Subject: Large pellet printer that finishes its own parts

We sell workshop machines to boatyards and composite shops. They wait weeks for moulds cut from glued board. We want a large-format 3D printer that melts plastic pellets, then mills the print to size in the same set-up. We expect to sell 12 a year.

Parts measure up to 3.0 m long, 2.2 m wide and 1.2 m high, and weigh up to 1 t. Every face above the bed must be trimmed, sides included, to ±0.5 mm. Layers must bond well enough to hold vacuum. We need 20 kg/h, 150 mm/s on the straight axes, melt at 350 °C, and a bed at 100 °C within 40 minutes of a cold start. Pellets arrive damp and need four hours in warm dry air, without anyone tending them. Cutting forces reach 450 N, and our customers own ISO30 tool holders.

The plot is 6.9 m deep and 6.7 m wide with the loading doors open; service aisles lie outside it. Nothing may rise above 5.4 m, even when moving. The floor takes 17 t for the empty machine. Finished parts leave by forklift from the front. The site has 400/230 V three-phase with neutral on a 100 A fuse, a separate 16 A three-phase outlet for drying, 6 bar air, and a chiller whose lines end in G1/4 fittings.

Nobody may reach hot or moving parts, and the doors must stay shut until the cutter has stopped.

The build cost should stay under €280,000. The maker is a steel fabrication and machining shop. A dozen machines a year won't pay for foundry patterns or press tools, and its crane lifts 8 t.

---

**What the part size asks of the axes**

Printing and milling share one bed, so both tools must cover the part. If they stand 325 mm apart front to back, a 3.0 m part needs 3,325 mm of travel. I give the axes 3,725 × 2,500 × 1,330 mm. The bed lies 400 mm above the floor.

At 20 kg/h and 150 mm/s, a melt of about 1 g/cm³ makes a bead of some 37 mm². That is heavy extrusion at a modest speed. The harder loads are 450 N at the end of a long ram, and slides that must not fall.

**Moving the beam, not the part**

A 3.0 m table sweeping 3.3 m fills 6.3 m of the 6.9 m plot before doors, end walls or cabinet. It would also accelerate a 1 t part. So the part stays still and a gantry moves.

A portal on floor rails would carry its tall legs along. Instead, two fixed walls carry the rails at 1,595 mm and also form the sides of the enclosure.

A second gantry for milling would need its own beam, saddle and drives, and as the two tools never work at once, its cost buys no output. Both tools therefore ride on one saddle. Each has its own vertical slide, so the idle tool lifts clear.

**Stiff frames without castings**

Patterns are ruled out, so the frame is welded S235. Filling the walls with concrete would damp them, but their two cavities hold about 2.8 m³. That adds 6.7 t and breaks the 17 t limit.

The walls are hollow boxes 250 mm wide with 12 mm skins and ribs every 645 mm. The base is a grid of 200 mm high hollow sections. Base and walls together come to an estimated 9.9 t, too much for the crane, so they are separate weldments joined by M16 screws and dowels.

The beam is a ribbed box 780 mm high and 335 mm deep. With an estimated 1.2 t of saddle and slides at mid-span, it sags 12,000 × 3,424³ / (48 × 210,000 × 2.29×10⁹) = 0.02 mm.

Laser and plasma cutting need no tools. The weldments are stress-relieved, then their pads are milled. Rails and racks press against 5 mm milled shoulders, so straightness comes from the mill and not from the welding.

**Racks along, screws up**

A 40 mm ball screw 4 m long whirls near 430 r/min, while 150 mm/s on a 10 mm lead needs 900. A 40 mm lead would turn slowly enough, but a 1.5 kW motor then pushes with only 1.0 kN; through a 20:1 gearbox and a rack it gives 3.6 kN. The horizontal axes therefore use module 3 racks, with a gantry drive above each wall and one drive on the saddle. At 2,000 r/min through 20:1, a 75 mm pinion reaches 393 mm/s. The feed is set at 167 mm/s.

The short vertical axes use 32 × 10 ball screws with braked motors. Each drive gives 7.16 × 2π × 0.9 / 0.01 = 4.05 kN, against an estimated 3.7 kN for the print slide, the heavier of the two. An 80 mm air cylinder at 5 bar takes off 2.27 kN in normal running. If the air fails, the drive still just holds the slide as drawn, but the 0.35 kN to spare may go into the longer slide that trimming needs. That is too little above people: each balance cylinder needs a rod lock that carries its slide whenever the air fails or the doors are open. At the top of the stroke only 47 mm is free between cylinder and slide, too little for a lock on a 25 mm rod. The cylinders must stand higher, on longer rods; this and the locks' air valve are to be worked out with the longer slides.

**Melting at the nozzle**

A fixed extruder would need a heated high-pressure hose following every axis. I put the extruder on the print slide and blow dry pellets to a small hopper beside it.

The screw is 35 mm in diameter with 22 turns of 35 mm pitch. Its 2.8 mm metering channel drags about 4.4 cm³ a turn, or 26 l/h at 100 r/min before back flow.

At 200 bar the melt pushes the screw up with π/4 × 35² × 20 = 19 kN, taken by a pair of angular contact bearings. A rupture disc opens at 240 bar.

Screw and barrel are 41CrAlMo7, turned, milled and nitrided against wear. Nozzle and adapter are H13. The feed housing is aluminium, water-cooled, with a mica ring between it and the hot barrel's flange.

**Pressing the layers together**

A bead simply laid down may leave gaps that leak under vacuum. A fixed scraper works in one direction only. I use a sprung wheel, 50 mm in diameter and 40 mm wide, that trails the nozzle by 55 mm. A belt drive steers it endlessly round the nozzle, so it follows any path. Its spring starts at about 68 N and lets it ride over a cold lump.

**A bed that can grow**

A single plate would grow about 4.5 mm each way from its middle along its length at 120 °C. Six plates of aluminium tooling plate, each 1,295 mm square and 25 mm thick, grow only 1.5 mm each way. The 5 mm joints still have 2 mm left.

One screw fixes each plate's middle, and four shoulder screws slide in radial slots. G10 strips keep heat from the base.

Each plate weighs 113 kg and has a 6 kW mat: 113 × 900 × 80 / 6,000 gives 23 minutes to 100 °C, before losses.

**Keeping heat in and people out**

A fixed roof over the whole gantry would need to clear moving parts at nearly 4.9 m, and would bake the drives. Folding bellows close the chamber at the level of the beam's underside instead.

Hinged doors would swing 1.7 m forward, past the plot. Two doors slide apart, leaving 2,554 mm clear and 1,360 mm between bed and header. The lower track ends 2 mm below the bed's top. A spring-locked interlock stays shut without power.

Covers are laser-cut, folded DC01. Sill and apron are two pieces because the shop's brake cannot close them as one.

**Four hours of dry pellets**

The drying hopper's liner has a 532 mm bore. Filled about 0.62 m above its cone, it holds 138 + 37 = 175 litres, or 114 kg at 0.65 kg/l. That is 4.5 hours at 25 kg/h. A vacuum loader refills it from a bin.

**What we buy, and the order of building**

Guides, racks, ball screws, motors, gearboxes, the two-axis ISO30 head, heaters, blowers and most of the controls are bought. At 12 a year, developing any of these would cost more than it saves.

The base is set on its feet, then come walls, rails, bed and gantry. The saddle is built up with both slides and hung on the beam. Cabinet, the beam's bellows, chains and most of the wiring follow, then covers, front frame, roof, doors and panels. The dryer is set up last.

**Check against the brief**

- **Part size:** met. Both tools share 3,400 × 2,500 mm, and about 1,330 mm of height.
- **Part weight:** met. Even 1 t on one plate puts only about 1.3 MPa on its nine spacer pads, and G10 bears over 200 MPa.
- **Trimming every face:** missed at full size. The head swings freely only with its pivot up to 910 mm above the bed, and the ram's lowest point leaves the pivot 280 mm up, so a level cutter works only between those heights. It reaches 280 mm from the pivot, so it can face both sides only of parts up to 1,940 mm wide. The saddle needs at least 1,100 + 280 − 1,250 = 130 mm more travel each way, between walls set further apart. It must also hang higher, with longer strokes for both slides: the nozzle must still reach the bed, and the ram must come lower than drawn, so that a tilted cutter trims the foot of a tall side. This is to be worked out against the ram's bending and the 5.4 m limit.
- **±0.5 mm at 450 N:** to be tested. With the ram fully down, the tube alone bends 450 × 1,975³ / (3 × 210,000 × 5.26×10⁷) = 0.10 mm, counting the head as equally stiff. Guides add to this, and the ram's motor slot then lies between its blocks.
- **Vacuum-tight layers:** to be tested. The wheel trails, so bead ends and tight corners are the weak places.
- **20 kg/h:** about 25 kg/h calculated; to be tested.
- **150 mm/s:** met, at 167 mm/s on all straight axes.
- **350 °C melt:** to be tested; the design reckons with heaters at 400 °C. At 350 °C the barrel grows about 3.5 mm, more than the wheel's 3 mm setting. For such melts the height bolt sets the wheel 3.5 + 0.6 = 4.1 mm under the cold nozzle, where 0.6 mm squeezes the bead; the bolt reaches 4.5 mm. Were the whole barrel at 400 °C, it would grow 4.0 mm, and the bolt would still leave 0.5 mm.
- **Bed heating:** 23 minutes without losses; to be tested.
- **Drying:** 4.5 hours' stay, met; dryness to be tested. The 130-litre bin needs refilling about every four hours at 20 kg/h.
- **Plot:** met as drawn, about 6.2 m deep with the console swung out and 6.02 m wide with doors open. Walls 2 × 130 mm further apart make that 6.28 m, and the dryer, once moved out, must still stand within the 6.7 m.
- **Height:** met as drawn. The print slide's cable chains rise to 4,865 mm, and a higher saddle lifts them further.
- **Mass:** met as drawn, 15 t. The side guards, wider walls, higher saddle and longer slides must stay within the other 2 t.
- **Forklift loading:** missed as drawn. The front opening clears the part, but nothing raises it off the flat bed for the forks, and the middle of a 3.0 m part lies at least 2.4 m behind the doors' face. A winch must draw it out over the door track onto a roller table at bed height, with room for the forks of a truck rated for 1 t at 1.5 m. Short parts would tip into the 450 mm between bed and track, so a bridge is to be worked out too, with the winch's anchorage.
- **Supplies:** met. The 65 kW connected load would draw 94 A at unity power factor, but printing and milling never run together. Without the spindle's 8.5 kW it is 82 A, and would reach 100 A only at a power factor of 0.82; 36 kW of it heat the bed, at unity. The dryer's own cord draws 13 A. Air is 6 bar and the chiller ports are G1/4.
- **ISO30 holders:** met by the taper of the bought head's spindle. Its drawbar must also suit the pull studs on the customers' holders; which ones they use is still to be asked.
- **Guarding:** missed at the sides, and under the slides for want of their rod locks. The gantry's ends and cable chains run above the side panels, which stop at 1,573 mm, so a person in the aisle can reach them. The right end also passes 17 mm from the dryer's case. Higher fixed guards are still needed on both sides, and the dryer must stand further out to make room for them. The guards must clear the gantry's ends, 2,013 mm from the machine's middle as drawn and at least 2,143 mm with the walls further apart, reach 2.7 m and turn in at front and rear; their place is to be worked out with that of the walls. The door lock is provided. If it waited for the spindle alone, it would open on a bed at 100 °C and a nozzle at 350 °C. So the safety relay frees it only when the spindle has stopped and the controller finds all thermocouples of bed, barrel and nozzle under 45 °C, which delays unloading. A broken thermocouple counts as hot. Until the doors are locked again, the controller must keep all these heaters off; the relay's signal to the input module tells it when. Both conditions and this hold on the heaters are to be tested.
- **Crane:** met on estimated masses, about 5.3 t for the heaviest weldment.
- **€280,000:** not costed; a priced parts list is needed before release. The single gantry, racks, tool-free sheet work and bought units serve it.

One more trade-off: to lift out a gantry drive, the fitter must run the gantry to the rear and unscrew the roof tube's tail.

**Open points**

The model that follows does not have these changes yet. Needed before release are the rod locks, the side guards with the dryer moved out, the winch, bridge and roller table for unloading, the walls set further apart, and the higher saddle with its new travel and those of both slides. The priced parts list and the customers' type of pull stud are open too.

design.py (build123d, millimetres) builds the pieces and their assembly, and ends with product, the parts list, where each made piece names the folder of its shop programs. Its other words: bodies: what moves as one, the first standing still; joins: how the copies of a body hold; joints: a tree, each at 0 in the pose drawn; stops: copies that meet at the end of a range; couples: gears, screws, belts and cables; springs: their two ends; cables: drawn only; order: each copy with the way it comes from, and how far; show: about six seconds of the product at work; beside: lies by the product; slings: cloth or cord fast to two bodies; carries: the load of its use; yearly: how many are made in a year; spec: the ratings, loads, sizes and flows of such a product; drives: what moves each axis; tools: tool points with their payload; harnesses: wires and cables with their ends, holds and runs, cut to length. Part 1 of 11:

FILE: design.py
"""Large-format pellet printer with a five-axis milling head.

x runs along the beam, y from the doors to the rear, z up. A piece that a module has once, or once a side,
is drawn about the machine's zero, on the right side; a piece that repeats is drawn about its own origin.
"""
import math
from contextlib import contextmanager
from types import SimpleNamespace as Sizes
from typing import NamedTuple

from build123d import *


X, Y, Z = Vector(1, 0, 0), Vector(0, 1, 0), Vector(0, 0, 1)
SIDES = (1, -1)


def about(centre, size):
    return centre - size / 2, centre + size / 2


def both(half):
    return -half, half


def mid(span):
    return (span[0] + span[1]) / 2


def onward(start, size):
    return min(start, start + size), max(start, start + size)


def inset(span, by):
    return span[0] + by, span[1] - by


def row(first, pitch, count):
    return [first + k * pitch for k in range(count)]


def centred(pitch, count):
    return row(-(count - 1) * pitch / 2, pitch, count)


def grid(*values):
    xs, ys, zs = (v if isinstance(v, (list, tuple)) else [v] for v in values)
    return [(x, y, z) for x in xs for y in ys for z in zs]


def circle(d, z, angles=(45, 135, 225, 315)):
    return [(d / 2 * math.cos(math.radians(a)), d / 2 * math.sin(math.radians(a)), z) for a in angles]


def frame(at, z=Z, x=None):
    return Plane(at, x_dir=x, z_dir=z).location


class Screws(NamedTuple):
    """A set of like screws: it places them, and holds the sizes for their clearance and tapped holes."""
    head: str
    d: int
    length: int
    grip: float  # from under the head to the first thread
    seats: list  # the point under each head, and the way its shank points

    def at(self, *places):
        return self._replace(seats=[(p.from_local_coords(seat), p.from_local_coords(way) - p.origin)
                                    for p in map(Plane, places) for seat, way in self.seats])

    @property
    def left(self):
        return self._replace(seats=[tuple(Vector(-v.X, v.Y, v.Z) for v in seat) for seat in self.seats])

    @property
    def both(self):
        return self._replace(seats=self.seats + self.left.seats)


def cap(d, length, grip, way, points):
    return Screws("Cap", d, length, grip, [(Vector(p), way) for p in points])


def button(d, length, grip, way, points):
    return Screws("Button", d, length, grip, [(Vector(p), way) for p in points])


class Port(NamedTuple):
    """Where wires or a hose meet a unit: how they are made off, the middle of the mouth, the way out, and the terminals in a row."""
    by: str
    at: tuple
    out: Vector
    ways: int = 0
    pitch: float = 0
    row: Vector = X


def terminals(x, y, z, ways, pitch):
    return Port("ferrule", (x, y, z), Y * math.copysign(1, y), ways, pitch)


def pluggable(x, y, z, ways):
    return terminals(x, y, z, ways, 3.81)._replace(by=f"pluggable 3.81 {ways}")


# ======================================================================================== Sizes

SHEET, HEAVY_SHEET = 2, 3
SEAM = 0.05  # setback of each edge at a welded sheet corner
CORNER_RELIEF = 3  # where slanted bends meet
MILLING_STOCK = 5  # on faces that are milled after welding

GANTRY_RANGE, SADDLE_RANGE = (-1905, 1820), both(1250)
PRINT_RANGE, RAM_RANGE = (-1200, 130), (-1060, 270)
C_RANGE, A_RANGE = both(320), both(120)
FEED = 167  # mm/s
DOOR_TRAVEL = 1275  # opens 2554 for a print of 2500
OVERTRAVEL, SADDLE_OVERTRAVEL = 20, 8  # from the end of a range to its buffer
SADDLE_TRIP, BUFFER_STROKE = 2, 21  # from the end of the range to the limit sensor's signal; room for the buffer's squeeze
CUTTING_FORCE = 500  # N
WHEEL_DROP = 3  # of the pressure wheel under the cold nozzle: the barrel grows 2.4 at 250 C, and the rest squeezes the bead
BEAD = Sizes(x=both(500), y=500, height=4)

# ---- Fasteners: ISO 261 pitches, ISO 273 clearance holes, ISO 4762 and ISO 7380 heads
# Screws in the axes, doors, fans, blower and pump are set with locking compound, those in the hot barrel with anti-seize
# Covers, chain ends and light units are screwed into sheet of 2.5 pitches or more, in place of press nuts
PITCH = {4: 0.7, 5: 0.8, 6: 1, 8: 1.25, 10: 1.5, 12: 1.75, 16: 2, 20: 2.5, 24: 3, 30: 3.5}
CLEARANCE = {4: 4.5, 5: 5.5, 6: 6.6, 8: 9, 10: 11, 12: 14, 16: 18}
SLOT_TRAVEL = 5  # of a screw in a clearance slot
COUNTERBORE = {6: 11, 8: 14, 10: 18, 12: 20}
CAP_HEAD = {5: (8.5, 4), 6: (10, 5), 8: (13, 6), 10: (16, 8), 12: (18, 10), 16: (24, 14)}  # diameter, key
BUTTON_HEAD = {5: (9.5, 2.75, 3), 6: (10.5, 3.3, 4), 8: (14, 4.4, 5), 10: (17.5, 5.5, 6)}  # diameter, height, key

# ---- Bought guides and drives
GUIDE_45 = Sizes(width=45, height=38, waist=33, pitch=105, sunk=17, d=12, screw=40, kg_m=10.4, top=60, gap=9.5,
                 body=84, flange=120, flange_t=22, length=139.4, steel=97, holes=(100, 80), depth=22)
SQUARE_45 = Sizes(**{**vars(GUIDE_45), "flange": 86, "flange_t": 50.5, "holes": (60, 60), "depth": 13})
GUIDE_PLAY = 0.15
DATUM = 5  # height of the milled shoulders against which rails, racks and blocks are pressed
OIL_INLET = Port("fitting", (0, GUIDE_45.length / 2 + 15, (GUIDE_45.height + GUIDE_45.top) / 2), Y)
STANDPIPE = Sizes(d=8, y=80, length=50, hole=14)  # brings an oil fitting to the open side of the plate
FLANGE_INLET = Port("fitting", (0, STANDPIPE.y, GUIDE_45.top + STANDPIPE.length), Z)
SERVO = Sizes(square=130, circle=145, d=8, screw=25, spigot=(110, 6), flange=12, shaft=22, reach=55, key=6, length=156, cap=90)
BRAKE_SERVO = Sizes(**{**vars(SERVO), "length": 196})
SCREW_SERVO = Sizes(**{**vars(SERVO), "shaft": 24, "reach": 65, "key": 8, "length": 208})
WHEEL_SERVO = Sizes(square=60, circle=70, d=5, screw=16, spigot=(50, 3), flange=7.5, shaft=14, reach=30, key=5, length=100, cap=54)
AXIS_GEAR = Sizes(square=115, circle=130, d=8, screw=25, spigot=(110, 12), flange=10, shaft=32, reach=65, key=10, length=166, motor=SERVO)
SCREW_GEAR = Sizes(square=142, circle=165, d=10, screw=35, spigot=(130, 15), flange=12, shaft=40, reach=97, key=12, length=192, motor=SCREW_SERVO)
WHEEL_GEAR = Sizes(square=60, circle=70, d=5, screw=16, spigot=(50, 7), flange=6, shaft=16, reach=37, key=5, length=98, motor=WHEEL_SERVO)
GEAR_RATIO, SUN_DEPTH, SOCKET_REACH = 20, 12, 25
SPIGOT_PLAY, RUNNING_PLAY, PRESS, BEARING_FIT = 0.04, 0.1, 0.04, 0.02
MODULE, PRESSURE_ANGLE, PINION_TEETH, RACK_TEETH = 3, 20, 25, 139
TOOTH_PITCH, PINION_R, BACKLASH = math.pi * MODULE, MODULE * PINION_TEETH / 2, 0.04  # half the backlash comes off the rack, half off the pinion
MESH_TRAVEL = 0.5  # each way: a drive slides in its seat until the mesh is set
RACK_SIDE, RACK_LENGTH = 29, RACK_TEETH * TOOTH_PITCH
RACK_SCREWS = cap(8, 35, 20, -Z, grid(centred(250, 5), -15, 20))
GEAR_OVER_RACK = 75  # gearbox face above the rack's seat
BALL_SCREW = Sizes(d=32, lead=10, journal=25, drive=20, nut=50, nut_length=65, flange=80, flange_t=12, flats=62, circle=65)
SUPPORT = Sizes(width=106, ears=70, top=64, height=80, axis=48, holes=85, bearing=52, fixed=42, cover=12, floating=30)  # BK25, BF25
CYLINDER = Sizes(bore=80, stroke=1400, tube=86, square=94, ends=128, cap=40, holes=72, tie_rod=10, collar=(45, 34), rod=25, shoulder=46, thread=(20, 40))  # ISO 15552
BUFFER, DOOR_BUFFER = Sizes(d=40, length=30, stud=8, stud_length=20), Sizes(d=25, length=20, stud=6, stud_length=10)
HINGE = Sizes(d=12, length=60, pin=7, lift=22, flag=(20, 2.5))

# ---- Base: a welded grid of hollow sections
BASE_HALF, BASE_Y, BASE_Z = 1860, (-38, 5290), (100, 300)
BASE_TUBE, SIDE_BEAM_W, BASE_WALL = 200, 300, 12
CROSS_BEAM_YS = row(780, 575, 8)
FOOT_X, FOOT_YS = 1790, row(205, 1150, 5)
FOOT = Sizes(d=100, height=45, stud=24, hole=25, top=130, pad=80, pad_t=25, nut=(36, 21.5))
FOOT_SPOTS = grid([FOOT_X, -FOOT_X], FOOT_YS, 0)  # all within a spanner's reach; the cross beams span between them
DECK_Z, SEAT_Z = onward(BASE_Z[1], 12), onward(BASE_Z[1], 25)
SEAT_XS, SEAT_W = (1500, 1776), 120
# Threads for DIN 580 eye bolts: M24 in the walls, M30 in the base, where the shank of 45 passes between the cross beams or into a side beam
EYE_BOLT = Sizes(d=24, base_d=30, passage=32, ys=about(BASE_Y[1] / 2, 2900))

# ---- Table: six heated plates
TABLE_TOP, TABLE_T, TABLE_PITCH, TABLE_PLATE = 400, 25, 1300, 1295
TABLE_XS, TABLE_YS = centred(TABLE_PITCH, 2)[::-1], row(850, TABLE_PITCH, 3)
TABLE_SPOTS = grid(TABLE_XS, TABLE_YS, 0)
TABLE_PADS, BEARER = centred(450, 3), Sizes(t=20, web=20, pad=50)
SPACER = Sizes(t=20, width=25, length=TABLE_PADS[-1] - TABLE_PADS[0] + BEARER.pad, hole=13.5)
PAD_TOP, TABLE_WEB = TABLE_TOP - TABLE_T - SPACER.t, 8  # the web lies under the head of the middle screw
TABLE_SCREWS = cap(10, 40, SPACER.t + TABLE_WEB, -Z, [(0, 0, PAD_TOP + SPACER.t + TABLE_WEB)])
TABLE_GUIDE = Sizes(spots=grid(TABLE_PADS[::2], TABLE_PADS[::2], PAD_TOP), shoulder=(13, 35), head=(18, 9), drive=(6, 5), thread=16,  # ISO 7379
                    slot=(18, 13.2), counterbore=26)
TABLE_GRID = Sizes(d=10, depth=20, spots=grid(centred(150, 8), centred(150, 8), TABLE_TOP))  # blind threads for clamps, stops and build sheets
TABLE_SEAL = Sizes(top=TABLE_TOP - 1, depth=10, skirt=4)
TABLE_EYE = Sizes(d=12, spots=[(x, -x, TABLE_TOP) for x in both(610)])
MAT_SIDE, MAT_Z, INSULATION_T = 1260, onward(TABLE_TOP - TABLE_T, -2), 40
MAT_PORTS = {name: Port("lead", (x - TABLE_XS[0], 200, MAT_Z[0] - 6), -Z) for name, x in (("power", 135), ("sensor", 50))}

# ---- Walls: ribbed boxes
WALL_X, WALL_Y, WALL_Z, WALL_T = (1520, 1770), (0, 5290), (350, 1545), 12
WALL_FOOT_X, WALL_TOP = 1440, 1575
RIB_SPAN, RIB_PITCH, END_RIB_T, END_RIB_GAUGE = about(0, WALL_X[1] - WALL_X[0] - 2 * WALL_T), 645, 20, 140
RIB_YS, WINDOW_YS, WALL_WINDOW = row(RIB_PITCH, RIB_PITCH, 7), row(RIB_PITCH / 2, RIB_PITCH, 8), (400, 800)
WALL_SCREWS = cap(16, 45, 25, -Z, grid([1468, 1808], row(245, 1200, 5), WALL_Z[0]))
DOWEL = Sizes(d=16, length=40, spots=grid(1468, about(mid(WALL_Y), 4560), WALL_Z[0]))
CABLE_WAY = Sizes(d=120, zs=about(mid(WALL_Z), 600), front=(60, 1200), bar=(40, 5))
LINING_HOLES = {16: [(480, 1440), (480, 1520)], 30: [(430, 430), (550, 430), (490, 550)]}  # on the left, for the leads of probes and fixtures
END_RIB_XS, END_RIB_ZS = about(mid(WALL_X), END_RIB_GAUGE), (450, 950, 1450, 1520)
LONG_RAIL = Sizes(x=1712, y=(315, 5145), z=1595, pad=80)
LONG_RACK = Sizes(x=1552.5, y=3220, z=1610, count=3, pad=35)
TROUGH_Z, TROUGH_OPENING, TROUGH_RUN = (1437, 1440), (4720, 5000), 1840  # so far the lines lie in the trough before they reach the chain

# ---- Side skin
SKIN_X, PANEL_PITCH, PANEL_COUNT, PANEL_GAP = 1965, 1290, 4, 1
POST_X, SKIN_END = SKIN_X - SHEET, PANEL_COUNT * PANEL_PITCH
UPPER_PANEL_Z, PANEL_RETURN, PANEL_EDGE = (867, 1573), 15, 22
BELT_Z, BELT_DROP = (575, 866), ((170, 226), (540, 575))
KINK_Z, SKIRT_FOOT = 213, (1875, 78)
SKIRT_SLOPE = (SKIN_X - SKIRT_FOOT[0]) / (KINK_Z - SKIRT_FOOT[1])
SKIRT_IN = Vector(-1, 0, SKIRT_SLOPE).normalized()
SKIRT_SCREW_Z, SKIRT_RAIL_Z = 123, (100, 165)
PANEL_YS = row(PANEL_PITCH / 2, PANEL_PITCH, PANEL_COUNT)
PANEL_PLACES = [Pos(0, y, 0) for y in PANEL_YS]
PANEL_POST = (40, 80, 6)
PANEL_POST_YS = [2 * PANEL_EDGE, *row(PANEL_PITCH, PANEL_PITCH, PANEL_COUNT - 1), SKIN_END - 2 * PANEL_EDGE]
PANEL_SCREW_YS, PANEL_SCREW_ZS = both(PANEL_PITCH / 2 - PANEL_EDGE), (880, 1308)
PANEL_SCREWS = button(6, 10, SHEET, -X, grid(SKIN_X, PANEL_SCREW_YS, PANEL_SCREW_ZS))
SKIRT_SCREWS = button(6, 10, SHEET, SKIRT_IN, grid(SKIN_X - SKIRT_SLOPE * (KINK_Z - SKIRT_SCREW_Z), [0, *PANEL_SCREW_YS], SKIRT_SCREW_Z))
PANEL_TONGUE = Sizes(length=600, z=about(BELT_Z[0], 44), front=890)  # tucks behind the waist panel
SIDE_HOOD = Sizes(x=2195, y=(580, 1185), z=(565, 853, 1252), flange=40)
SIDE_HOOD_SCREWS = button(5, 8, SHEET, -X, grid(SKIN_X + SHEET, inset(SIDE_HOOD.y, -25), row(610, 200, 4)))
FUME = Sizes(y=900, z=1060, duct=200, box=(200, 320, 300), ears=380)
FUME_LEAD = Port("lead", (SKIN_X, FUME.y + 120, FUME.z - 120), -X)
FUME_SCREWS = button(5, 8, SHEET, -X, grid(SKIN_X + SHEET, about(FUME.y, FUME.ears - 26), about(FUME.z, 240)))

# ---- Rear wall and control cabinet
REAR_Y, REAR_CORNER_X = WALL_Y[1] + SHEET, 1885
ROOF_PLATE, ROOF_PLATE_T = [(1864, 1420), (1864, 2137), (1812, 2185)], 5
REAR_PANEL_SCREWS = cap(10, 20, SHEET, -Y, grid(END_RIB_XS[0], REAR_Y, END_RIB_ZS[:2]))
ROOF_PLATE_SCREWS = cap(10, 20, SHEET + ROOF_PLATE_T, -Y, grid(END_RIB_XS, REAR_Y + ROOF_PLATE_T, END_RIB_ZS[2:]))
CABINET = Sizes(half=900, y=(5000, 5483), z=(DECK_Z[1], 1418), lip=25, door=(5485, 5505), swing=190.9, rail=(20, 30))
CABINET_SCREWS = button(8, 12, SHEET, -Z, grid(700, [5080, 5230], CABINET.z[0] + SHEET))
GEAR_PLATE_X, GEAR_PLATE_Y = CABINET.half - 75, onward(CABINET.y[0] + SHEET + CABINET.rail[1], HEAVY_SHEET)
GEAR_PLATE_SCREWS = button(6, 10, HEAVY_SHEET, -Y, grid(both(GEAR_PLATE_X), GEAR_PLATE_Y[1], inset(CABINET.z, 75)))
CABINET_HINGE = (CABINET.half + HINGE.d / 2, (CABINET.y[1] + CABINET.door[0]) / 2)
CABINET_HINGE_ZS, CABINET_DOOR_IN = inset(CABINET.z, 150), CABINET.door[1] - SHEET
MULLION, SEAL_SQUEEZE = Sizes(half=40, y=onward(CABINET.y[1], -20)), 0.3
MULLION_SCREWS = [button(6, 10, SHEET, way, [(0, MULLION.y[0] + 8, z)]) for z, way in zip(CABINET.z, (Z, -Z))]
LOCK = Sizes(x=70, zs=inset(CABINET.z, 230), thread=(22, 1.5), hole=22.3, flats=20.2, nut=(27, 6), head=(30, 5), plug=12, cam=(45, 18, 4),
             grip=CABINET.door[1] - MULLION.y[0])
VENT = Sizes(x=450, z=520, hole=224, grille=(255, 7), fan=107)
TRUNK = Sizes(y=onward(WALL_Y[1], -200), z=(400, 520), wall=3)
SIDE_ENTRY = Sizes(hole=(160, 90), at=(CABINET.half - SHEET, mid(TRUNK.y), mid(TRUNK.z)),
                   bores={"wall": (-45, 15, 18), "fume": (-45, -25, 7), "limits": (-10, -25, 9), "service": (30, 0, 10)}, motors=(0, 0, 49))
BACK_ENTRY = Sizes(hole=(310, 30), at=(0, CABINET.y[0] + SHEET, 338), bores={"power": 18.5, "sensor": 11.5})
CATCH = Sizes(barb=0.5, t=1.5, length=14, width=12)  # of clip-in fittings
HEATER_DUCT = Sizes(half=170, y=(TABLE_YS[-1] + TABLE_PITCH / 2, CABINET.y[0] - 2), height=48)
MAINS = Sizes(x=-830, y=5388, d=31, gland=50)

# ---- Cabinet gear. A unit's own frame has x along its rail, y up, and z out of the mounting plate.
GEAR_Y, POWER_H, SIGNAL_H = GEAR_PLATE_Y[1], 32, 62  # power wires lie low in the ducts, control wires above them
CLAMP_MOUTH = 7.5
DIN = Sizes(zs=(540, 820), length=1600, width=35, crown=27, height=7.5, t=1, back=2)  # IEC 60715 TH 35-7.5
DIN_SCREWS = button(5, 8, DIN.t, -Z, grid(centred(720, 3), 0, DIN.t))
DUCT = Sizes(width=80, height=100, wall=2, zs=(680, 960), x=-450, ends=(-800, 680), pitch=20, slot=8)
BREAKER = Sizes(pole=17.8, height=85, depth=73.5, nose=(45, 49.5), first=-790)
BREAKERS = (("Drive breaker", 3), ("Table breaker", 3), ("Table breaker", 3), ("Extruder breaker", 3), ("Control breaker", 1))
BREAKER_POLES = sum(poles for _, poles in BREAKERS)
COMB = Sizes(height=14, ports={"line": terminals(4 * BREAKER.pole, BREAKER.height / 2 + 40, POWER_H, 3, BREAKER.pole)})
NEUTRAL = Sizes(size=(28, 76, 50), x=-540, ports={"line": terminals(0, 38, POWER_H, 1, 16), "load": terminals(0, -38, POWER_H, 2, 9)})
CONTACTOR = Sizes(size=(55, 114, 135.5), nose=(76, 90), xs=(-50, 50, 170, -170, -310), ports={
    "line": terminals(0, 57, POWER_H, 3, 17), "load": terminals(0, -57, POWER_H, 3, 17), "coil": terminals(0, -57, SIGNAL_H, 4, 10)})
SUPPLY = Sizes(size=(85, 125, 133.5), x=480, ports={"line": terminals(0, 62.5, POWER_H, 3, 7.6), "load": terminals(0, -62.5, SIGNAL_H, 2, 7.6)})
HEAT_SWITCH = Sizes(size=(110, 120, 150), xs=CONTACTOR.xs[2:], ports={
    "line": terminals(0, 60, POWER_H, 5, 10), "control": pluggable(0, 60, SIGNAL_H, 5), "load": terminals(0, -60, 110, 12, 5)})
EARTH_BAR = Sizes(size=(180, 50, 40), x=-700, ports={
    "gear": terminals(-40, 25, POWER_H, 9, 9), "mains": terminals(70, -25, POWER_H, 1, 16), "bonds": terminals(-40, -25, POWER_H, 3, 14)})
IO = Sizes(size=(70, 100, 75), x=310, ports={"supply": pluggable(0, 50, SIGNAL_H, 7), **{
    name: pluggable(0, y, 75, ways)._replace(out=Z) for name, y, ways in (("field", -35, 14), ("saddle", 0, 12), ("service", 35, 8))}})
SAFETY = Sizes(size=(67.5, 100, 120.5), x=385, ports={
    "gear": pluggable(0, 50, SIGNAL_H, 12), "rear": pluggable(0, 50, 86, 4), "field": pluggable(0, -50, 105, 14), "limits": pluggable(0, -50, 70, 6)})
FUSED_ROW = Sizes(ways=14, pitch=6.2, height=62, depth=70, x=SUPPLY.x, ports={"gear": terminals(0, 31, SIGNAL_H, 12, 6.2), "field": terminals(0, -31, SIGNAL_H, 12, 6.2)})
FAN_ROW = Sizes(ways=7, pitch=6.2, height=48, depth=47.5, x=565, ports={
    "gear": terminals(0, 24, POWER_H, 7, 6.2), "fume": terminals(-12.4, -24, POWER_H, 3, 6.2), "door": terminals(9.3, -24, POWER_H, 4, 6.2)})
CONTROLLER = Sizes(size=(130, 100, 75), x=700, ports={
    "supply": pluggable(45, 50, SIGNAL_H, 4), "screen": Port("RJ45", (30, -50, 45), -Y), "bus out": Port("RJ45", (-20, 20, 75), Z)})
DRIVE_Z = 1195
SERVO_DRIVE = Sizes(size=(180, 290, 220), xs=(-330, -110, 110), screws=button(6, 10, HEAVY_SHEET, -Z, grid(0, both(157), HEAVY_SHEET)), ports={
    "line": terminals(-60, -145, POWER_H, 8, 7.6), "control": pluggable(30, -145, SIGNAL_H, 4),
    **{f"motor {k + 1}": terminals(x, -145, 195, 8, 6) for k, x in enumerate(centred(56, 3))},
    "bus in": Port("RJ45", (-56, 20, 220), Z), "bus out": Port("RJ45", (56, 20, 220), Z)})
INVERTER = Sizes(size=(180, 290, 232), x=380, screws=button(6, 10, HEAVY_SHEET, -Z, grid(0, both(157), HEAVY_SHEET)), ports={
    "line": terminals(0, -145, POWER_H, 8, 7.6), "control": pluggable(50, -145, SIGNAL_H, 4), "motor": terminals(0, -145, 195, 6, 10),
    "bus in": Port("RJ45", (-56, -110, 232), Z), "bus out": Port("RJ45", (56, 20, 232), Z)})
ISOLATOR = Sizes(size=(100, 90, 80), plate=(130, 4), knob=(64, 36), shaft=10, place=frame((-CABINET.half, MAINS.y, 900), -X, -Y),
                 screws=button(5, 8, 4, -Z, grid(0, both(55), 4)), ports={"line": terminals(0, -45, -50, 4, 22), "load": terminals(0, 45, -50, 4, 22)})
# The heater board reads ten thermocouples and times the solid-state relays; each group's cut-outs lie in line with its contactor's coil.
ZONES = {"R": (1, 2, 3), "L": (4, 5, 6), "E": (7, 8, 9, 10)}  # right and left half of the table, and the extruder
BOARD = Sizes(size=(190, 100), t=1.6, x=-10, z=38, plugs={
    "J1": (-45, 1, ["+24V", "0V", "RS485A", "RS485B", *[f"K{group}{pole}" for group in ZONES for pole in "+-"]]),
    "J2": (45, 1, [net for group, zones in ZONES.items() for net in (f"K{group}+", *[f"HEAT{k}" for k in zones])]),
    **{ref: (x, -1, [net for k, before in zip(ZONES[group], ("+24V_OUT", *[f"CUT{k}" for k in ZONES[group]]))
                     for net in (f"TC{k}+", f"TC{k}-", before, f"CUT{k}" if k < ZONES[group][-1] else f"K{group}+")])
       for ref, x, group in (("J3", -60, "R"), ("J4", 0, "L"))},
    "J5": (60, -1, [*[f"TC{k}{pole}" for k in ZONES["E"] for pole in "+-"], "+24V_OUT", "KE+"])})

# ---- Air, oil, water and pellets at the rear panels
HOSE = Sizes(pellets=31, water=10, air=10, balance=12, release=6, seal=4, oil=6, branch=4)  # outside diameters
PELLET_TUBE = Sizes(d=25, wall=1.5)
G_QUARTER = (13.157, 1.337)  # G1/4
WATER_FITTING = Sizes(stud=9, flats=17, ports={"hose": Port("fitting", (0, 0, 22), Z)})
AIR_UNIT = Sizes(place=frame((1050, REAR_Y, 760), Y, -X), axis=50, screws=button(5, 8, HEAVY_SHEET, -Z, grid(both(50), 75, HEAVY_SHEET)), ports={
    "valves": Port("lead", (52, -70, 50), -Y), "conveyor": Port("fitting", (-55, -42, 50), -Y), "gantry": Port("fitting", (-55, -42, 25), -Y)})
OIL_PUMP = Sizes(place=frame((1030, REAR_Y, 1120), Y, -X), screws=button(5, 8, HEAVY_SHEET, -Z, grid(both(88), 0, HEAVY_SHEET)), ports={
    "motor": Port("lead", (85, 40, 50), -Y), "oil": Port("fitting", (-85, 40, 50), -Y)})
SERVICE_HOLE = Sizes(spots=grid([1000, 1175], REAR_Y, mid(TRUNK.z)), d=40, bore=32)
PELLET_PORT = Sizes(at=(1845, REAR_Y, 1100), length=100, flange=(44, 4), barb=(26.5, 5, 7), hole=27)
WATER_PORTS = Sizes(x=PELLET_PORT.at[0], zs=(1200, 1240), block=(40, 30, 80), hole=24)
METER = Sizes(pitch=14, end=25, side=30, plug=(26, 18))  # oil distributors
OILER = Sizes(stud=(12, 1, 10), flats=19, axle=12, washer=(24, 3), teeth=18, z=(18, 44), ports={"oil": Port("fitting", (0, 0, -STANDPIPE.length), -Z)})
OILER_CENTRES = PINION_R + MODULE * OILER.teeth / 2  # a felt pinion runs on each drive pinion, clear of the rack

# ---- Front frame and sliding doors
JAMB = Sizes(x=1525, z=(345, 2093), t=4, deep=200, lip=45, bevel=23)
JAMB_SCREWS = cap(10, 20, JAMB.t, Y, grid(END_RIB_XS, -JAMB.t, END_RIB_ZS[::3]))
HEADER_Y, HEADER_Z, HEADER_WALL = (-200, 0), (1760, 2060), 6
KICK_Y, KICK_Z, KICK_SCREW_Z = BASE_Y[0], (115, 170), 140
SILL = Sizes(top=368, front=-240, knee=335, lap=22)
SILL_SCREWS = button(6, 10, HEAVY_SHEET, Y, grid([40, 920, 1350], KICK_Y - HEAVY_SHEET, KICK_SCREW_Z)).both
TRACK = Sizes(y=-250, foot=50, leg=30, t=5, play=1.5, hole=7.5)  # the lower one ends under the table's top
TRACK_SCREWS = button(6, 10, TRACK.t, -Z, grid(centred(450, 7), TRACK.y + 32, SILL.top + TRACK.t))  # in wide holes: the lower track is lined up with the tail rollers
DOOR_X, DOOR_DEPTH, FRONT_BEND = (2, 1734), 32, 4
DOOR_PROFILE = [(-208, 222), (-295, 312), (-295, 2045), (-155, 2175), (-110, 2175)]
DOOR_FACE, DOOR_TOP = DOOR_PROFILE[1][0], DOOR_PROFILE[-1][1]
WINDOW = Sizes(x=(208, 1525), z=(600, 1842), corner=96, lap=22, t=6, play=0.3)
DOOR_FRAME = Sizes(y=(DOOR_FACE + SHEET, DOOR_FACE + DOOR_DEPTH), width=60, wall=3, rail_wall=4, bar=(10, 125), stiles=(150, 1583))
ROLLER = Sizes(x=74, zs=(433, 1907), tread=70, flange=82, width=16, groove=5.6, stud=12, stud_length=20)
# A door's leading edge runs on the tracks, and its slotted rails run over two tail rollers on the frame
TAIL_ROLLER = Sizes(x=1680, y=-250, zs=tuple(z + 1 for z in ROLLER.zs), d=50, width=20, edge=4, slot=28, entry=(180, 54))
ROLLER_POST = Sizes(t=25, web=60, arm=50, root=120)
DOOR_STOP = Sizes(foot=60, head=2 * (ROLLER.x - DOOR_BUFFER.length) - ROLLER.flange, edge=-ROLLER.tread / 2 - TRACK.play,
                  y=about(0, 25), z=(-59, -27, -15, 17), slot=5.2)  # heights from the buffers' axis
DOOR_STOP_X = 2 * ROLLER.x + DOOR_TRAVEL
DOOR_STOP_SCREW = cap(8, 25, DOOR_STOP.y[1] + TRACK.t / 2, -Y, [(0, DOOR_STOP.y[1], -48)])
DOOR_STOP_PLACES = [Location((x, TRACK.y + TRACK.t / 2, ROLLER.zs[1]), (0, 180, 0)) for x in (0, DOOR_STOP_X, -DOOR_STOP_X)]  # they hang on the upper track
LOWER_STOP_PLACES = [Pos(side * DOOR_STOP_X, TRACK.y + TRACK.t / 2, SILL.top + TRACK.leg - DOOR_STOP.edge) for side in SIDES]  # beside the opening
PANE_FRAME = Sizes(x=inset(DOOR_FRAME.stiles, DOOR_FRAME.width / 2), y=DOOR_FRAME.y[0] + WINDOW.t + WINDOW.play, z=inset(WINDOW.z, -WINDOW.lap - 5))
PANE_SCREWS = [button(6, 10, SHEET, way, grid(x - way.X * SHEET, DOOR_FRAME.y[1] - 11, inset(WINDOW.z, 250))) for x, way in zip(PANE_FRAME.x, (-X, X))]
HANDLE = Sizes(x=102, z=1217, d=30, centres=800, knees=620, rise=55)
HANDLE_SCREWS = button(8, 12, SHEET, -Y, grid(0, SHEET, about(0, HANDLE.centres)))
HANDLE_PLACES = [Pos(side * HANDLE.x, DOOR_FACE, HANDLE.z) for side in SIDES]
SWITCH_Y = (-154, -110)
SWITCH, ACTUATOR = Sizes(x=(-96, 0), height=40), Sizes(x=(2, 50), height=30)
TONGUE = Sizes(reach=32, width=16, z=about(DOOR_TOP + 22, 3), eye=8, play=2)  # the bolt enters its eye, or else a padlock
ESCAPE = Sizes(x=140, z=1400, stem=(12, 1, 12), body=(36, 22), knob=(40, 42), cable=5, hole=7, inlet=-29)  # frees the lock from inside
SWITCH_SOCKET = Port("M8 5", (mid(SWITCH.x), mid(SWITCH_Y), DOOR_TOP), -Z, row=Y)
DOOR_CABLE = Sizes(inlet=(-100, 1950), outlet=(-480, -40, HEADER_Z[1]), hole=24)
GUTTER = Sizes(x=(-JAMB.x, -600), y=inset(HEADER_Y, 2 * HEADER_WALL), z=onward(HEADER_Z[1], 50), lip=35, radius=4, tie=-760)
GUTTER_TIE = Vector(GUTTER.tie, GUTTER.y[1], mid(GUTTER.z))
SWITCH_SCREWS, ACTUATOR_SCREWS = (cap(5, 16, SHEET, Z, grid(inset(part.x, 13), mid(SWITCH_Y), DOOR_TOP - SHEET)) for part in (SWITCH, ACTUATOR))
CORNER = Sizes(x=1530, y=-258, low=(1897, 358), high=(1852, 1968), top=(-60, JAMB.z[1] + SHEET), hole=(70, 1864, -150))
CORNER_SCREWS = (button(6, 10, SHEET, -X, grid(SKIN_X, -PANEL_EDGE, [368, 406, *PANEL_SCREW_ZS])),
                 button(6, 10, SHEET, Y, [(1800, KICK_Y - SHEET, KICK_SCREW_Z)]))

# ---- Console on its post, which bridges the right door
POST = Sizes(x=(1550, 1680), front=-365, top=2250, t=4, foot=6, nut_plate=(30, 10), screw_y=-28)
POST_HEAD, POST_HEEL = CORNER.top[1] + POST.foot, KICK_Y - SHEET - POST.foot
POST_OUTER = [(-60, POST_HEAD), (-60, POST.top), (-210, POST.top), (POST.front, 2082), (POST.front, 286), (-225, 148), (POST_HEEL, 148)]
POST_INNER = [(-100, POST_HEAD), (-100, 2183), (-160, 2183), (-303, 2050), (-303, 308), (-205, 208), (-90, 208)]
POST_HEAD_SCREWS = cap(8, 25, POST.foot + SHEET + JAMB.t, -Z, grid(inset(POST.x, 30), POST.screw_y, POST_HEAD))
POST_HEEL_SCREWS = cap(8, 25, POST.foot + SHEET, Y, grid([POST.x[0] - 10, POST.x[1] + 15], POST_HEEL, KICK_SCREW_Z))
POST_LAMP = Sizes(y=-135, d=55, height=165)
LAMP_STEM = (20, 1.5, 12)
POST_WAY = Sizes(y=-80, d=28, x=(POST.x[0] + 14, POST.x[0] + 104), zs=(972, 1120), height=56, ties=(1880, 1340), jamb_tie=1720)  # the console's cables
CONSOLE_Y = (-425, -375)
SCREEN = Sizes(x=(1520, 1948), z=(1030, 1770), bezel=18, gap=1.5, holes=200)
KEYPAD = Sizes(x=(1520, 1880), z=(913, 1028), lip=18)
SCREEN_PORTS = {"supply": Port("pluggable 3.81 2", (POST_WAY.x[0] + 12, CONSOLE_Y[1] - 30, POST_WAY.zs[1] - 10), Y, 2, 3.81),
                "data": Port("RJ45", (POST_WAY.x[0] + 30, CONSOLE_Y[1] - 30, POST_WAY.zs[1] - 10), Y)}
CARRIER_Y, CARRIER_Z = CONSOLE_Y[1] + HEAVY_SHEET, (908, 1775)
SCREEN_SCREWS = button(6, 10, HEAVY_SHEET, -Y, grid(about(mid(SCREEN.x), SCREEN.holes), CARRIER_Y, about(mid(SCREEN.z), SCREEN.holes)))
KEYPAD_SCREWS = button(5, 8, HEAVY_SHEET, -Y, grid([1625, 1865], CARRIER_Y, inset(KEYPAD.z, 12)))
PIVOT = Sizes(x=POST.x[0], y=mid(CONSOLE_Y), d=10, pin=8, bracket=15, washer=0.5)
CONSOLE_SWING = round(math.degrees(math.acos((CARRIER_Y - PIVOT.y) / (POST.front - PIVOT.y))), 1)
CONTROL = Sizes(d=22, hole=22.3, bezel=30, depth=26, nut=(29, 6))  # IEC 60947-5-1, size 22
CONTROLS = {"Emergency stop": [(1552, 994)], "Stop button": [(1600, 994)], "Start button": [(1552, 950)],
            "Reset button": [(1600, 950)], "Selector switch": [(x, 972) for x in row(1650, 64, 4)]}
REMOTE_STOPS = {"inside": ((JAMB.x, -JAMB.deep / 2, ESCAPE.z), -X, JAMB.t), "rear": ((CABINET.half, MAINS.y, 1340), X, SHEET)}  # place, way, wall
REAR_STOP_TIES = grid(790, GEAR_Y, [930, 1200])

# ---- Folding roof
ROOF_CREST = [(1775, 1680), (1775, 1985), (1650, 2135), (1560, 2135), (1440, 1955)]
ROOF_LOW_CREST = [(1775, 1680), (1775, 1895), (1675, 2015), (1480, 2015), (1440, 1955)]  # passes under the tubes
ROOF_VALLEY = [(1615, 1680), (1615, 1885), (1605, 1897), (1593, 1897), (1525, 1795)]  # 160 deep: the longest stretch takes 85% of the cloth
ROOF = Sizes(folds=13, cloth=2, frame_t=3, leg=1610, hem=1790, clip=(45, 6, 18))
ROOF_TUBE = Sizes(x=1590, z=2055, d=60, wall=3, plug=25, thread=16, hole=70)
ROOF_TAIL = Sizes(y=4985, stub=22, relief=(13, 4), head=(70, 24), bar=10, hole=60.5, lead=1)
ROOF_BUSH = Sizes(bore=60.6, flange=(80, 8), barb=0.5, nose=6, lead=1.5)
APRON_Y = (2033, 3355)
ROOF_SCREWS = [button(5, 8, ROOF.frame_t, way, grid(both(600), y, 1855) + grid(both(1730), y, 1750))
               for end, way in ((WALL_Y[0], -Y), (APRON_Y[0], Y), (APRON_Y[1], -Y), (REAR_Y, Y)) for y in [end - way.Y * ROOF.frame_t]]
TUBE_SCREW = cap(ROOF_TUBE.thread, 45, JAMB.t, Y, [(ROOF_TUBE.x, -JAMB.t, ROOF_TUBE.z)])

# ---- Gantry
BEAM = Sizes(half=1968, y=(2830, 3165), z=(2110, 2890), front=15, rear=12, bottom=15, top=12, rib=10, end=30, nose=2730)
BEAM_ROOM_Y, BEAM_ROOM_Z = (BEAM.y[0] + BEAM.front, BEAM.y[1] - BEAM.rear), (BEAM.z[0] + BEAM.bottom, BEAM.z[1] - BEAM.top)
BEAM_RIB_XS, BEAM_OUT = centred(545, 7), BEAM.half + BEAM.end
SOLE = Sizes(x=(WALL_X[0], 1800), y=(2560, 3345), z=onward(LONG_RAIL.z + GUIDE_45.top, 30), blocks=(2640, 3235), pinion=3262)
COLUMN = Sizes(x=(1526, 1760), y=(2847, 3147), wall=10)
EYE = Sizes(x=1490, y=3003, t=25, base=210, height=30, r=38, hole=40)
LONG_STOP = Sizes(x=1575, z=mid(SOLE.z), width=60, t=30)
LIMIT = Sizes(d=18, pitch=1, length=100, sunk=25, x=1630, ys=inset([end + travel for end, travel in zip(SOLE.y, GANTRY_RANGE)], -OVERTRAVEL / 2))
LIMIT_LEAD = Port("lead", (0, 0, -LIMIT.sunk - 25), -Z)
COLUMN_DISTRIBUTOR = frame((COLUMN.x[1], mid(COLUMN.y), 1875), X, -Z)
CROSS_RAIL = Sizes(y=2810, zs=(2265, 2775), length=3320, blocks=both(320))
CROSS_RACK = Sizes(x=315, y=2800, z=2482.5, count=2, pinion=347, pad=35)
STRIKER = Sizes(half=157, y=2798, z=2650, height=60)
SADDLE_LIMIT = Sizes(thread=(12, 1), x=STRIKER.half + BUFFER.length + SADDLE_OVERTRAVEL - SADDLE_TRIP, reach=66, ports={"lead": Port("lead", (10, 0, 12), X)})
TRAY = Sizes(z=(2107, 2187), front=onward(APRON_Y[0] + SHEET, 20), side=30, wall=3, tongue=140, floor=(2147, 2150), ledge=25, shelf=2690)
TRAY_X = onward(BEAM_OUT + SHEET, -TRAY.side)
APRON = Sizes(leg=1647, hem=1830, deck=2140, flange=40)
APRON_LEG = [(APRON.leg, APRON.hem), (APRON.leg, ROOF_CREST[0][1]), ROOF_CREST[0]]
FRONT_APRON_SCREWS = button(6, 10, SHEET, Y, grid(centred(500, 7), APRON_Y[0], 2160))
REAR_APRON_SCREWS = button(6, 10, SHEET, -Y, grid(centred(1060, 4), BEAM.y[1] + SHEET, APRON.deck + 24))
LIP_Z, LIP_END = 2865, 2900
LIP_SCREWS = button(6, 10, HEAVY_SHEET, -Z, grid(centred(760, 6), LIP_END - 25, BEAM.z[1] + HEAVY_SHEET))
END_COVER_FRONT = [(2541, 1592), (2541, 1755), (2740, 1874), (2750, 1960)]
END_COVER_THROAT = [(2818, 2054), (2822, 2107), (BEAM.nose, 2107), (BEAM.nose, 2893)]
END_COVER_REAR = [(3169, 2893), (3197, 2850), (3242, 2594), (3345, 2228), (APRON_Y[1], 1592)]
END_COVER_NOTCH = (1775, 1735)
WIPER_X, WIPER_Y = (APRON.leg + 3, END_COVER_NOTCH[0] + 50), onward(END_COVER_FRONT[0][0] + SHEET, 3)
WIPER_SCREW = button(5, 8, SHEET, Y, [(1810, END_COVER_FRONT[0][0], 1695)])
END_COVER_SEAM = [(2922, END_COVER_THROAT[k][1]) for k in (0, -1)]
END_COVER_SCREWS = button(6, 10, SHEET, -X, grid(TRAY_X[1], END_COVER_SEAM[0][0] + 10, row(2130, 313, 3)))
END_STRIP_SCREW = button(6, 10, SHEET, -X, [(TRAY_X[1], 2796, 2875)])
SPLICE = Sizes(y=(2660, 2780), z=(2120, 2174), t=5)
SPLICE_SCREWS = cap(8, 25, SPLICE.t + SHEET, -X, grid(TRAY_X[1] + SPLICE.t, [2685, 2755], inset(SPLICE.z, 13)))
CHAIN_COVER = Sizes(half=440, y=(2945, 2980, 3200), top=2975)
CHAIN_COVER_SCREWS = button(6, 10, SHEET, -Z, grid(both(250), CHAIN_COVER.y[0] + 13, BEAM.z[1] + SHEET))

# ---- Saddle
SADDLE = Sizes(half=430, z=(2188, 2850), tower=175, top=3790, tongue=110, t=20, cheek_foot=2290, pad=(160, 650))
BACK_Y, FRONT_Y = 2705, 2395  # faces that carry the blocks of the ram and of the print slide
SADDLE_REAR = BACK_Y + SADDLE.t
SADDLE_SCREWS = cap(12, 65, 45, -Z, grid(about(0, GUIDE_45.holes[0]), about(0, GUIDE_45.holes[1]), GUIDE_45.top + 45))
SOLE_SCREWS = cap(12, 50, 30, -Z, grid(about(0, GUIDE_45.holes[0]), about(0, GUIDE_45.holes[1]), GUIDE_45.top + 30))
LONG_BLOCKS = [Pos(side * LONG_RAIL.x, y, LONG_RAIL.z) for side in SIDES for y in SOLE.blocks]
CROSS_BLOCKS = [frame((x, CROSS_RAIL.y, z), -Y, way) for x, way in zip(CROSS_RAIL.blocks, (-Z, Z)) for z in CROSS_RAIL.zs]
LONG_DRIVE = Pos(LONG_RACK.x + PINION_R, SOLE.pinion, SOLE.z[1])
CROSS_DRIVE = frame((CROSS_RACK.pinion, SADDLE_REAR, CROSS_RACK.z + PINION_R), -Y, X)
LONG_OILERS = [frame((side * LONG_DRIVE.position.X, SOLE.pinion - OILER_CENTRES, SOLE.z[0]), -Z, Y * side) for side in SIDES]
CROSS_OILER = frame((CROSS_RACK.pinion - OILER_CENTRES, CROSS_RAIL.y - GUIDE_45.top, CROSS_DRIVE.position.Z), Y, -X)
FRONT_PLATE_SCREWS = cap(10, 35, SADDLE.t, Y, grid(both(SADDLE.tower - SADDLE.t / 2), FRONT_Y, row(2440, 430, 4)))
PLATE_DOWEL = Sizes(d=10, length=40, spots=grid(both(SADDLE.tower - SADDLE.t / 2), FRONT_Y, 3085))
BALANCE = Sizes(x=225, y=2470, z=2365, shelf=20, lug=(2254, 2284), ear=20)  # the pistons keep 35 from their caps, so the buffers stop the slides
SLIDE_REACH = WALL_X[0] - SADDLE_RANGE[1] - SADDLE_OVERTRAVEL - BUFFER_STROKE  # what goes down between the walls clears them with the buffer squeezed
BALANCE_SCREWS = cap(10, 35, BALANCE.shelf, Z, grid(about(0, CYLINDER.holes), about(0, CYLINDER.holes), -BALANCE.shelf))
BALANCE_PLACES = [Pos(side * BALANCE.x, BALANCE.y, BALANCE.z) for side in SIDES]
PISTON_SWITCH = Sizes(half=8, y=(-2, 10), length=30, inset=94, ports={"lead": Port("lead", (0, 7.5, 15), Z)})  # from the axis of its tie rod
CYLINDER_PORTS = {"air": Port("fitting", (0, CYLINDER.square / 2 + 13, CYLINDER.cap / 2 + 32), Z)}
COVER = Sizes(inner=200, front=2348, knee=346, bevel=2440, x=380, top=3800, chin=36, bulge=56, shoulder=(2865, 2900), lap=(140, 3280))
COVER_LUG_ZS = (2316, 2885, 3450)
COVER_LUG_SCREW = button(6, 10, SHEET, Y, [(256, COVER.front, 0)])
COVER_FRONT_SCREWS = COVER_LUG_SCREW.at(*[Pos(0, 0, z) for z in COVER_LUG_ZS])
COVER_REAR_SCREWS = button(6, 10, SHEET, -Y, grid(157, SADDLE_REAR + SHEET, [2960, 3180]))
COVER_VENT = Sizes(x=328, z=2495, pitch=17, count=7, d=10)
HATCH = Sizes(y=(2500, 2695), z=(2295, 2700))
HATCH_SCREWS = button(5, 8, SHEET, -X, grid(COVER.x + COVER.bulge + SHEET, inset(HATCH.y, 10), inset(HATCH.z, 10)))
COLLAR = Sizes(y=(2092, 2688), inner=(201, 285), hem=2120)
COLLAR_SCREWS = button(6, 10, HEAVY_SHEET, Z, grid([310, 405], BACK_Y + SADDLE.t / 2, SADDLE.z[0] - HEAVY_SHEET))
HOOD_FLOOR = [(SADDLE_REAR, 3803), (SADDLE_REAR, 3290), (2893, 3113), (2893, 3075), (3345, 3075), (3345, 3308)]
HOOD_LID = [(3345, 3310), (3235, 3805), (SADDLE_REAR, 3805)]
HOOD_SCREWS = cap(8, 25, HEAVY_SHEET, -Y, grid(both(140), SADDLE_REAR + HEAVY_SHEET, [3350, 3740]))
HOOD_LID_SCREWS = button(5, 8, SHEET, -X, [(COVER.x, y, z) for y, z in ((2790, 3788), (3180, 3788), (3316, 3363))])
HOOD_VENT = Sizes(y=3025, z=3585, pitch=(37, 90), count=(10, 3), slot=(16, 76), wave=14)
HOOD_DECK, HOOD_SLOT = HOOD_FLOOR[3][1] + HEAVY_SHEET, Sizes(x=190, width=40, z=(3610, 3750), y=2665, lanes={"balance": 3635, "hoses": 3680, "cables": 3724})
HOOD_DISTRIBUTOR = Pos(-30, 3045, HOOD_DECK)
RECEIVER = Sizes(d=190, length=600, axis=105, place=Pos(0, 3235, HOOD_DECK), screws=button(6, 10, 4, -Z, grid(both(180), -105, 4)), ports={
    "in": Port("fitting", (-155, -118, 105), -Y), "out": Port("fitting", (0, -118, 105), -Y)})
VALVES = Sizes(size=(260, 70, 40), place=Pos(-60, 2945, HOOD_DECK), screws=button(6, 10, HEAVY_SHEET, -Z, grid(both(110), 44, HEAVY_SHEET)), ports={
    "air": Port("fitting", (-150, 0, 22), -X), "balance": Port("fitting", (-95, 47, 75), Y),
    "release": Port("fitting", (-50, 0, 86), Z), "seal": Port("fitting", (-28, 0, 86), Z),
    "level": Port("ferrule", (-2, -16, 62), Z, 3, 4), "limits": Port("ferrule", (70, -16, 62), Z, 18, 4), "control": Port("M12 12", (105, 16, 74), Z)})
BELLOWS_CLOTH, BELLOWS_PLAY = 1.5, 2  # the play is that to each guide
BEAM_BELLOWS = Sizes(y=(2720, 2768), z=(2151, LIP_Z - 1), top=BEAM.z[1] - HEAVY_SHEET, folds=32, frame=3)  # its top, behind the lip
BELLOWS_GUIDE_YS = onward(BEAM_BELLOWS.y[0] - BELLOWS_PLAY, -HEAVY_SHEET), onward(BEAM_BELLOWS.y[1] + BELLOWS_PLAY, HEAVY_SHEET)
TRAY_BELLOWS = Sizes(y=inset((TRAY.front[1], BELLOWS_GUIDE_YS[0][0]), BELLOWS_PLAY), z=(2151, 2179), folds=56, frame=3)
BEAM_BELLOWS_ZS = [mid(BEAM_BELLOWS.z) + z for z in centred(480, 2)]
BEAM_BELLOWS_SCREWS = (button(6, 10, BEAM_BELLOWS.frame, -X, grid(SADDLE.half + BEAM_BELLOWS.frame, BACK_Y + 9, BEAM_BELLOWS_ZS)),
                       button(6, 10, BEAM_BELLOWS.frame, Y, grid(BEAM.half + BEAM.end / 2, BEAM.nose - BEAM_BELLOWS.frame, BEAM_BELLOWS_ZS)))
TRAY_BELLOWS_SCREWS = [button(6, 10, TRAY_BELLOWS.frame, way, grid(x - way.X * TRAY_BELLOWS.frame, inset(TRAY_BELLOWS.y, 150), 2133))
                       for x, way in ((SADDLE.half, -X), (TRAY_X[0], X))]

# ---- Both vertical axes, at the top of their stroke, with y counted from the face that carries the blocks
LIFT = Sizes(rail_x=110, rail=(2300, 4140), bar=(60, 25), bar_x=105, blocks=(2375, 2735), thread=(2320, 3780), nut=3740, bracket=90,
             coupling=(3857, 3926), hub=27, motor=(3925, 3955), slot=(72, 3760), buffer=(36, 18))
SLIDE_BACK, SCREW_Y = -SQUARE_45.top - LIFT.bar[1], -SUPPORT.axis
LIFT_BLOCKS = [frame((x, -SQUARE_45.top, z), Y, way) for x in both(LIFT.rail_x) for z, way in zip(LIFT.blocks, (-X, X))]

LIFT_BLOCK_SCREWS = cap(10, 20, 9, -Z, grid(about(0, SQUARE_45.holes[0]), about(0, SQUARE_45.holes[1]), SQUARE_45.top + 9))
FIXED_SUPPORT_SCREWS = cap(10, 75, 59, Y, grid(about(0, SUPPORT.holes), -59, about(LIFT.thread[1] + SUPPORT.cover + SUPPORT.fixed / 2, 22)))
FLOATING_SUPPORT_SCREWS = cap(10, 75, 59, Y, grid(about(0, SUPPORT.holes), -59, LIFT.thread[0] - SUPPORT.floating / 2))
NUT_SCREWS = cap(8, 25, BALL_SCREW.flange_t, -Z, circle(BALL_SCREW.circle, LIFT.nut + BALL_SCREW.flange_t, (0, 45, 135, 180, 225, 315))).at(Pos(0, SCREW_Y))
MOTOR_PLATE = Sizes(half=LIFT.slot[0] - 4, radius=5, hole=62)
MOTOR_PLATE_SCREWS = cap(8, 35, 14, -Z, grid(centred(32, 3), SADDLE.t / 2, LIFT.motor[0] + 14))
LIFT_MOTOR = Pos(0, SCREW_Y, LIFT.motor[1])
SERVO_CABLE = 12.5
LIFT_CABLE = Sizes(x=(110, 170), y=2820, drop=2570)  # notch in the hood's lid for the rear motor's cable; where the front one's comes down beside the ram
MOTOR_HOOD = Sizes(half=69, y=(SCREW_Y - MOTOR_PLATE.half - SHEET, 2), z=onward(LIFT.motor[1], BRAKE_SERVO.length + 9), tab=50, vents=(24, 4, 8, 130))  # vents: pitch, count, width, length
MOTOR_HOOD_SCREWS = button(5, 8, SHEET, Y, grid(both(32), MOTOR_HOOD.y[0], mid(LIFT.motor)))
SADDLE_OIL = Sizes(y=2686, z=mid(LIFT.blocks), d=25, lane=2680, ties=(3300, 3020, 2740, 2400))  # a hole in each cheek for the lines to the ram's blocks

# ---- Milling ram and its two-axis head
RAM_DROP = RAM_RANGE[1]
RAM = Sizes(half=150, y=(2420, BACK_Y + SLIDE_BACK), wall=8, foot=tuple(z - RAM_DROP for z in BALANCE.lug), top=LIFT.rail[1] - RAM_DROP)
# The casing goes down between both lift motors: it stands back from the front one's socket, and a channel in its back passes the rear one.
CASING = Sizes(y=(2455, 2690), z=(RAM.top - 110, 4155), step=RAM.top + 30, channel=2576)
CASING_SCREWS = button(5, 8, SHEET, -X, grid(RAM.half, inset((CASING.y[0], RAM.y[1]), 35), RAM.top - 25))
HEAD = Sizes(pivot=2010, flange=(280, 200, 20), drive=(170, 260), neck=130, top=205, bridge=140, arms=(75, 145), round=78,
             trunnion=100, body=140, tail=115, front=110, nose=(100, 180), shaft=60, tip=280)  # heights from the pivot
HEAD_PLACE = Pos(0, mid(RAM.y), HEAD.pivot - RAM_DROP)
HEAD_FACE = BALANCE.lug[0] - HEAD.pivot
HEAD_SCREWS = cap(12, 40, HEAD.flange[2], Z, grid(both(110), both(88), HEAD_FACE - HEAD.flange[2]))
TAPER = Sizes(d=31.75, length=47.8, slope=7 / 24)  # ISO30

# ---- Print slide and its covers
SLIDE = Sizes(half=193, y=onward(FRONT_Y + SLIDE_BACK, -20), z=(1770 + WHEEL_DROP, 4010), rib=(15, 80))
SLIDE_DROP = PRINT_RANGE[1]
NOSE = Sizes(half=195, rear=2340, knee=2152, flat=137, front=2092, z=(1900, 3360, 4155), brow=4020, lap=(64, 6))
WING = Sizes(x=393, front=2156, z=(3405, 3545))
LOWER_NOSE_SCREWS = button(6, 10, SHEET, -X, grid(NOSE.half, 2250, row(1944, 467, 4)))
UPPER_NOSE_SCREWS = button(6, 10, SHEET, -X, grid(NOSE.half, [2225, 2275], 3378))
NOSE_LAP_SCREWS = button(5, 8, SHEET, Y, grid(both(100), NOSE.front, 3342))
HEATER_BOX = Sizes(place=frame((135, SLIDE.y[0], 2560), -Y, X), size=(70, 160, 50), screws=button(5, 8, HEAVY_SHEET, -Z, grid(0, both(88), HEAVY_SHEET)), ports={
    "power": Port("M23 8", (-16, 95, 30), Y), "probes": Port("M12 12", (18, 95, 30), Y),
    "bands": terminals(0, -80, 40, 9, 5), "sensors": terminals(0, -80, 25, 10, 5), "nozzle": terminals(0, -80, 10, 7, 5)})

# ---- Extruder and pressure wheel, with heights from the nozzle's tip
NOZZLE_AT = (0, 2195, 1600 + WHEEL_DROP)
EXTRUDER = Pos(NOZZLE_AT)
MOUNT_Y = SLIDE.y[0] - NOZZLE_AT[1]
NOZZLE = Sizes(orifice=5, throat=10, land=12, cone=16, d=27, flats=24, flat_top=30, seat=40, thread=(20, 1.5, 16), relief=4, undercut=1.2, gap=0.6)  # the end of the thread seals
MELT_D = 10
ADAPTER = Sizes(d=30, flange=195, fillet=3, cone=20, relief=20.6, pilot=(66, 4))
BARREL = Sizes(d=70, bore=35.2, z=(220, 877), flange=(110, 20), liner=(50, 1050), opening=(30, 60), rim=3)
JACKET = Sizes(d=140, z=(226, 806), straps=(345, 645), buckles=(-40, 30))
BAND = Sizes(zs=row(265, 100, 6), width=60, t=12)
TIP_HEATER = Sizes(z=(48, 185), d=38, sleeve=54, collar=10)
TIP_CUTOUT = Sizes(d=6, z=(60, 130), stem=3, turn=-45)  # lies on the hottest part of the neck, turned so far from the heater's lead
BURST = Sizes(z=205.5, thread=(12.7, 1.27, 12), core=11.4, seat=16, bore=8, tip=25, depth=31)  # port 1/2-20 UNF, ahead of the screw
TIP_TURN = EXTRUDER * Rot(0, 0, 90 + JACKET.buckles[1])  # brings the nozzle heater's lead under its buckles
PROBE = Sizes(zs=row(305, 200, 3), cut_outs=row(325, 200, 3), thread=(10, 1, 8), seat=34, spot=16, depth=12, ports={"lead": Port("lead", (0, 0, 45), Z)})
WORM = Sizes(d=35, pitch=35, land=3.5, start=228, turns=22, metering=(29.4, 480), feed=(21, 760), tip=206, collar=50, stub=38, end=1168)
LIP_SEAL = Sizes(bore=38, width=7)  # its land is larger than the flight, which passes the lip freely
FEED_BLOCK = Sizes(x=(-170, 71), z=(880, 1060), chin=(945, 1030), bevel=10, inlet=40, spigot=10)
WATER = Sizes(d=11.8, z=922, off=42, depth=126, thread=15)  # a U round the throat, ports G1/4
THRUST = Sizes(bore=40, d=80, width=18, ring=54, z=FEED_BLOCK.z[1] + FEED_BLOCK.spigot)  # 7208 pair, back to back
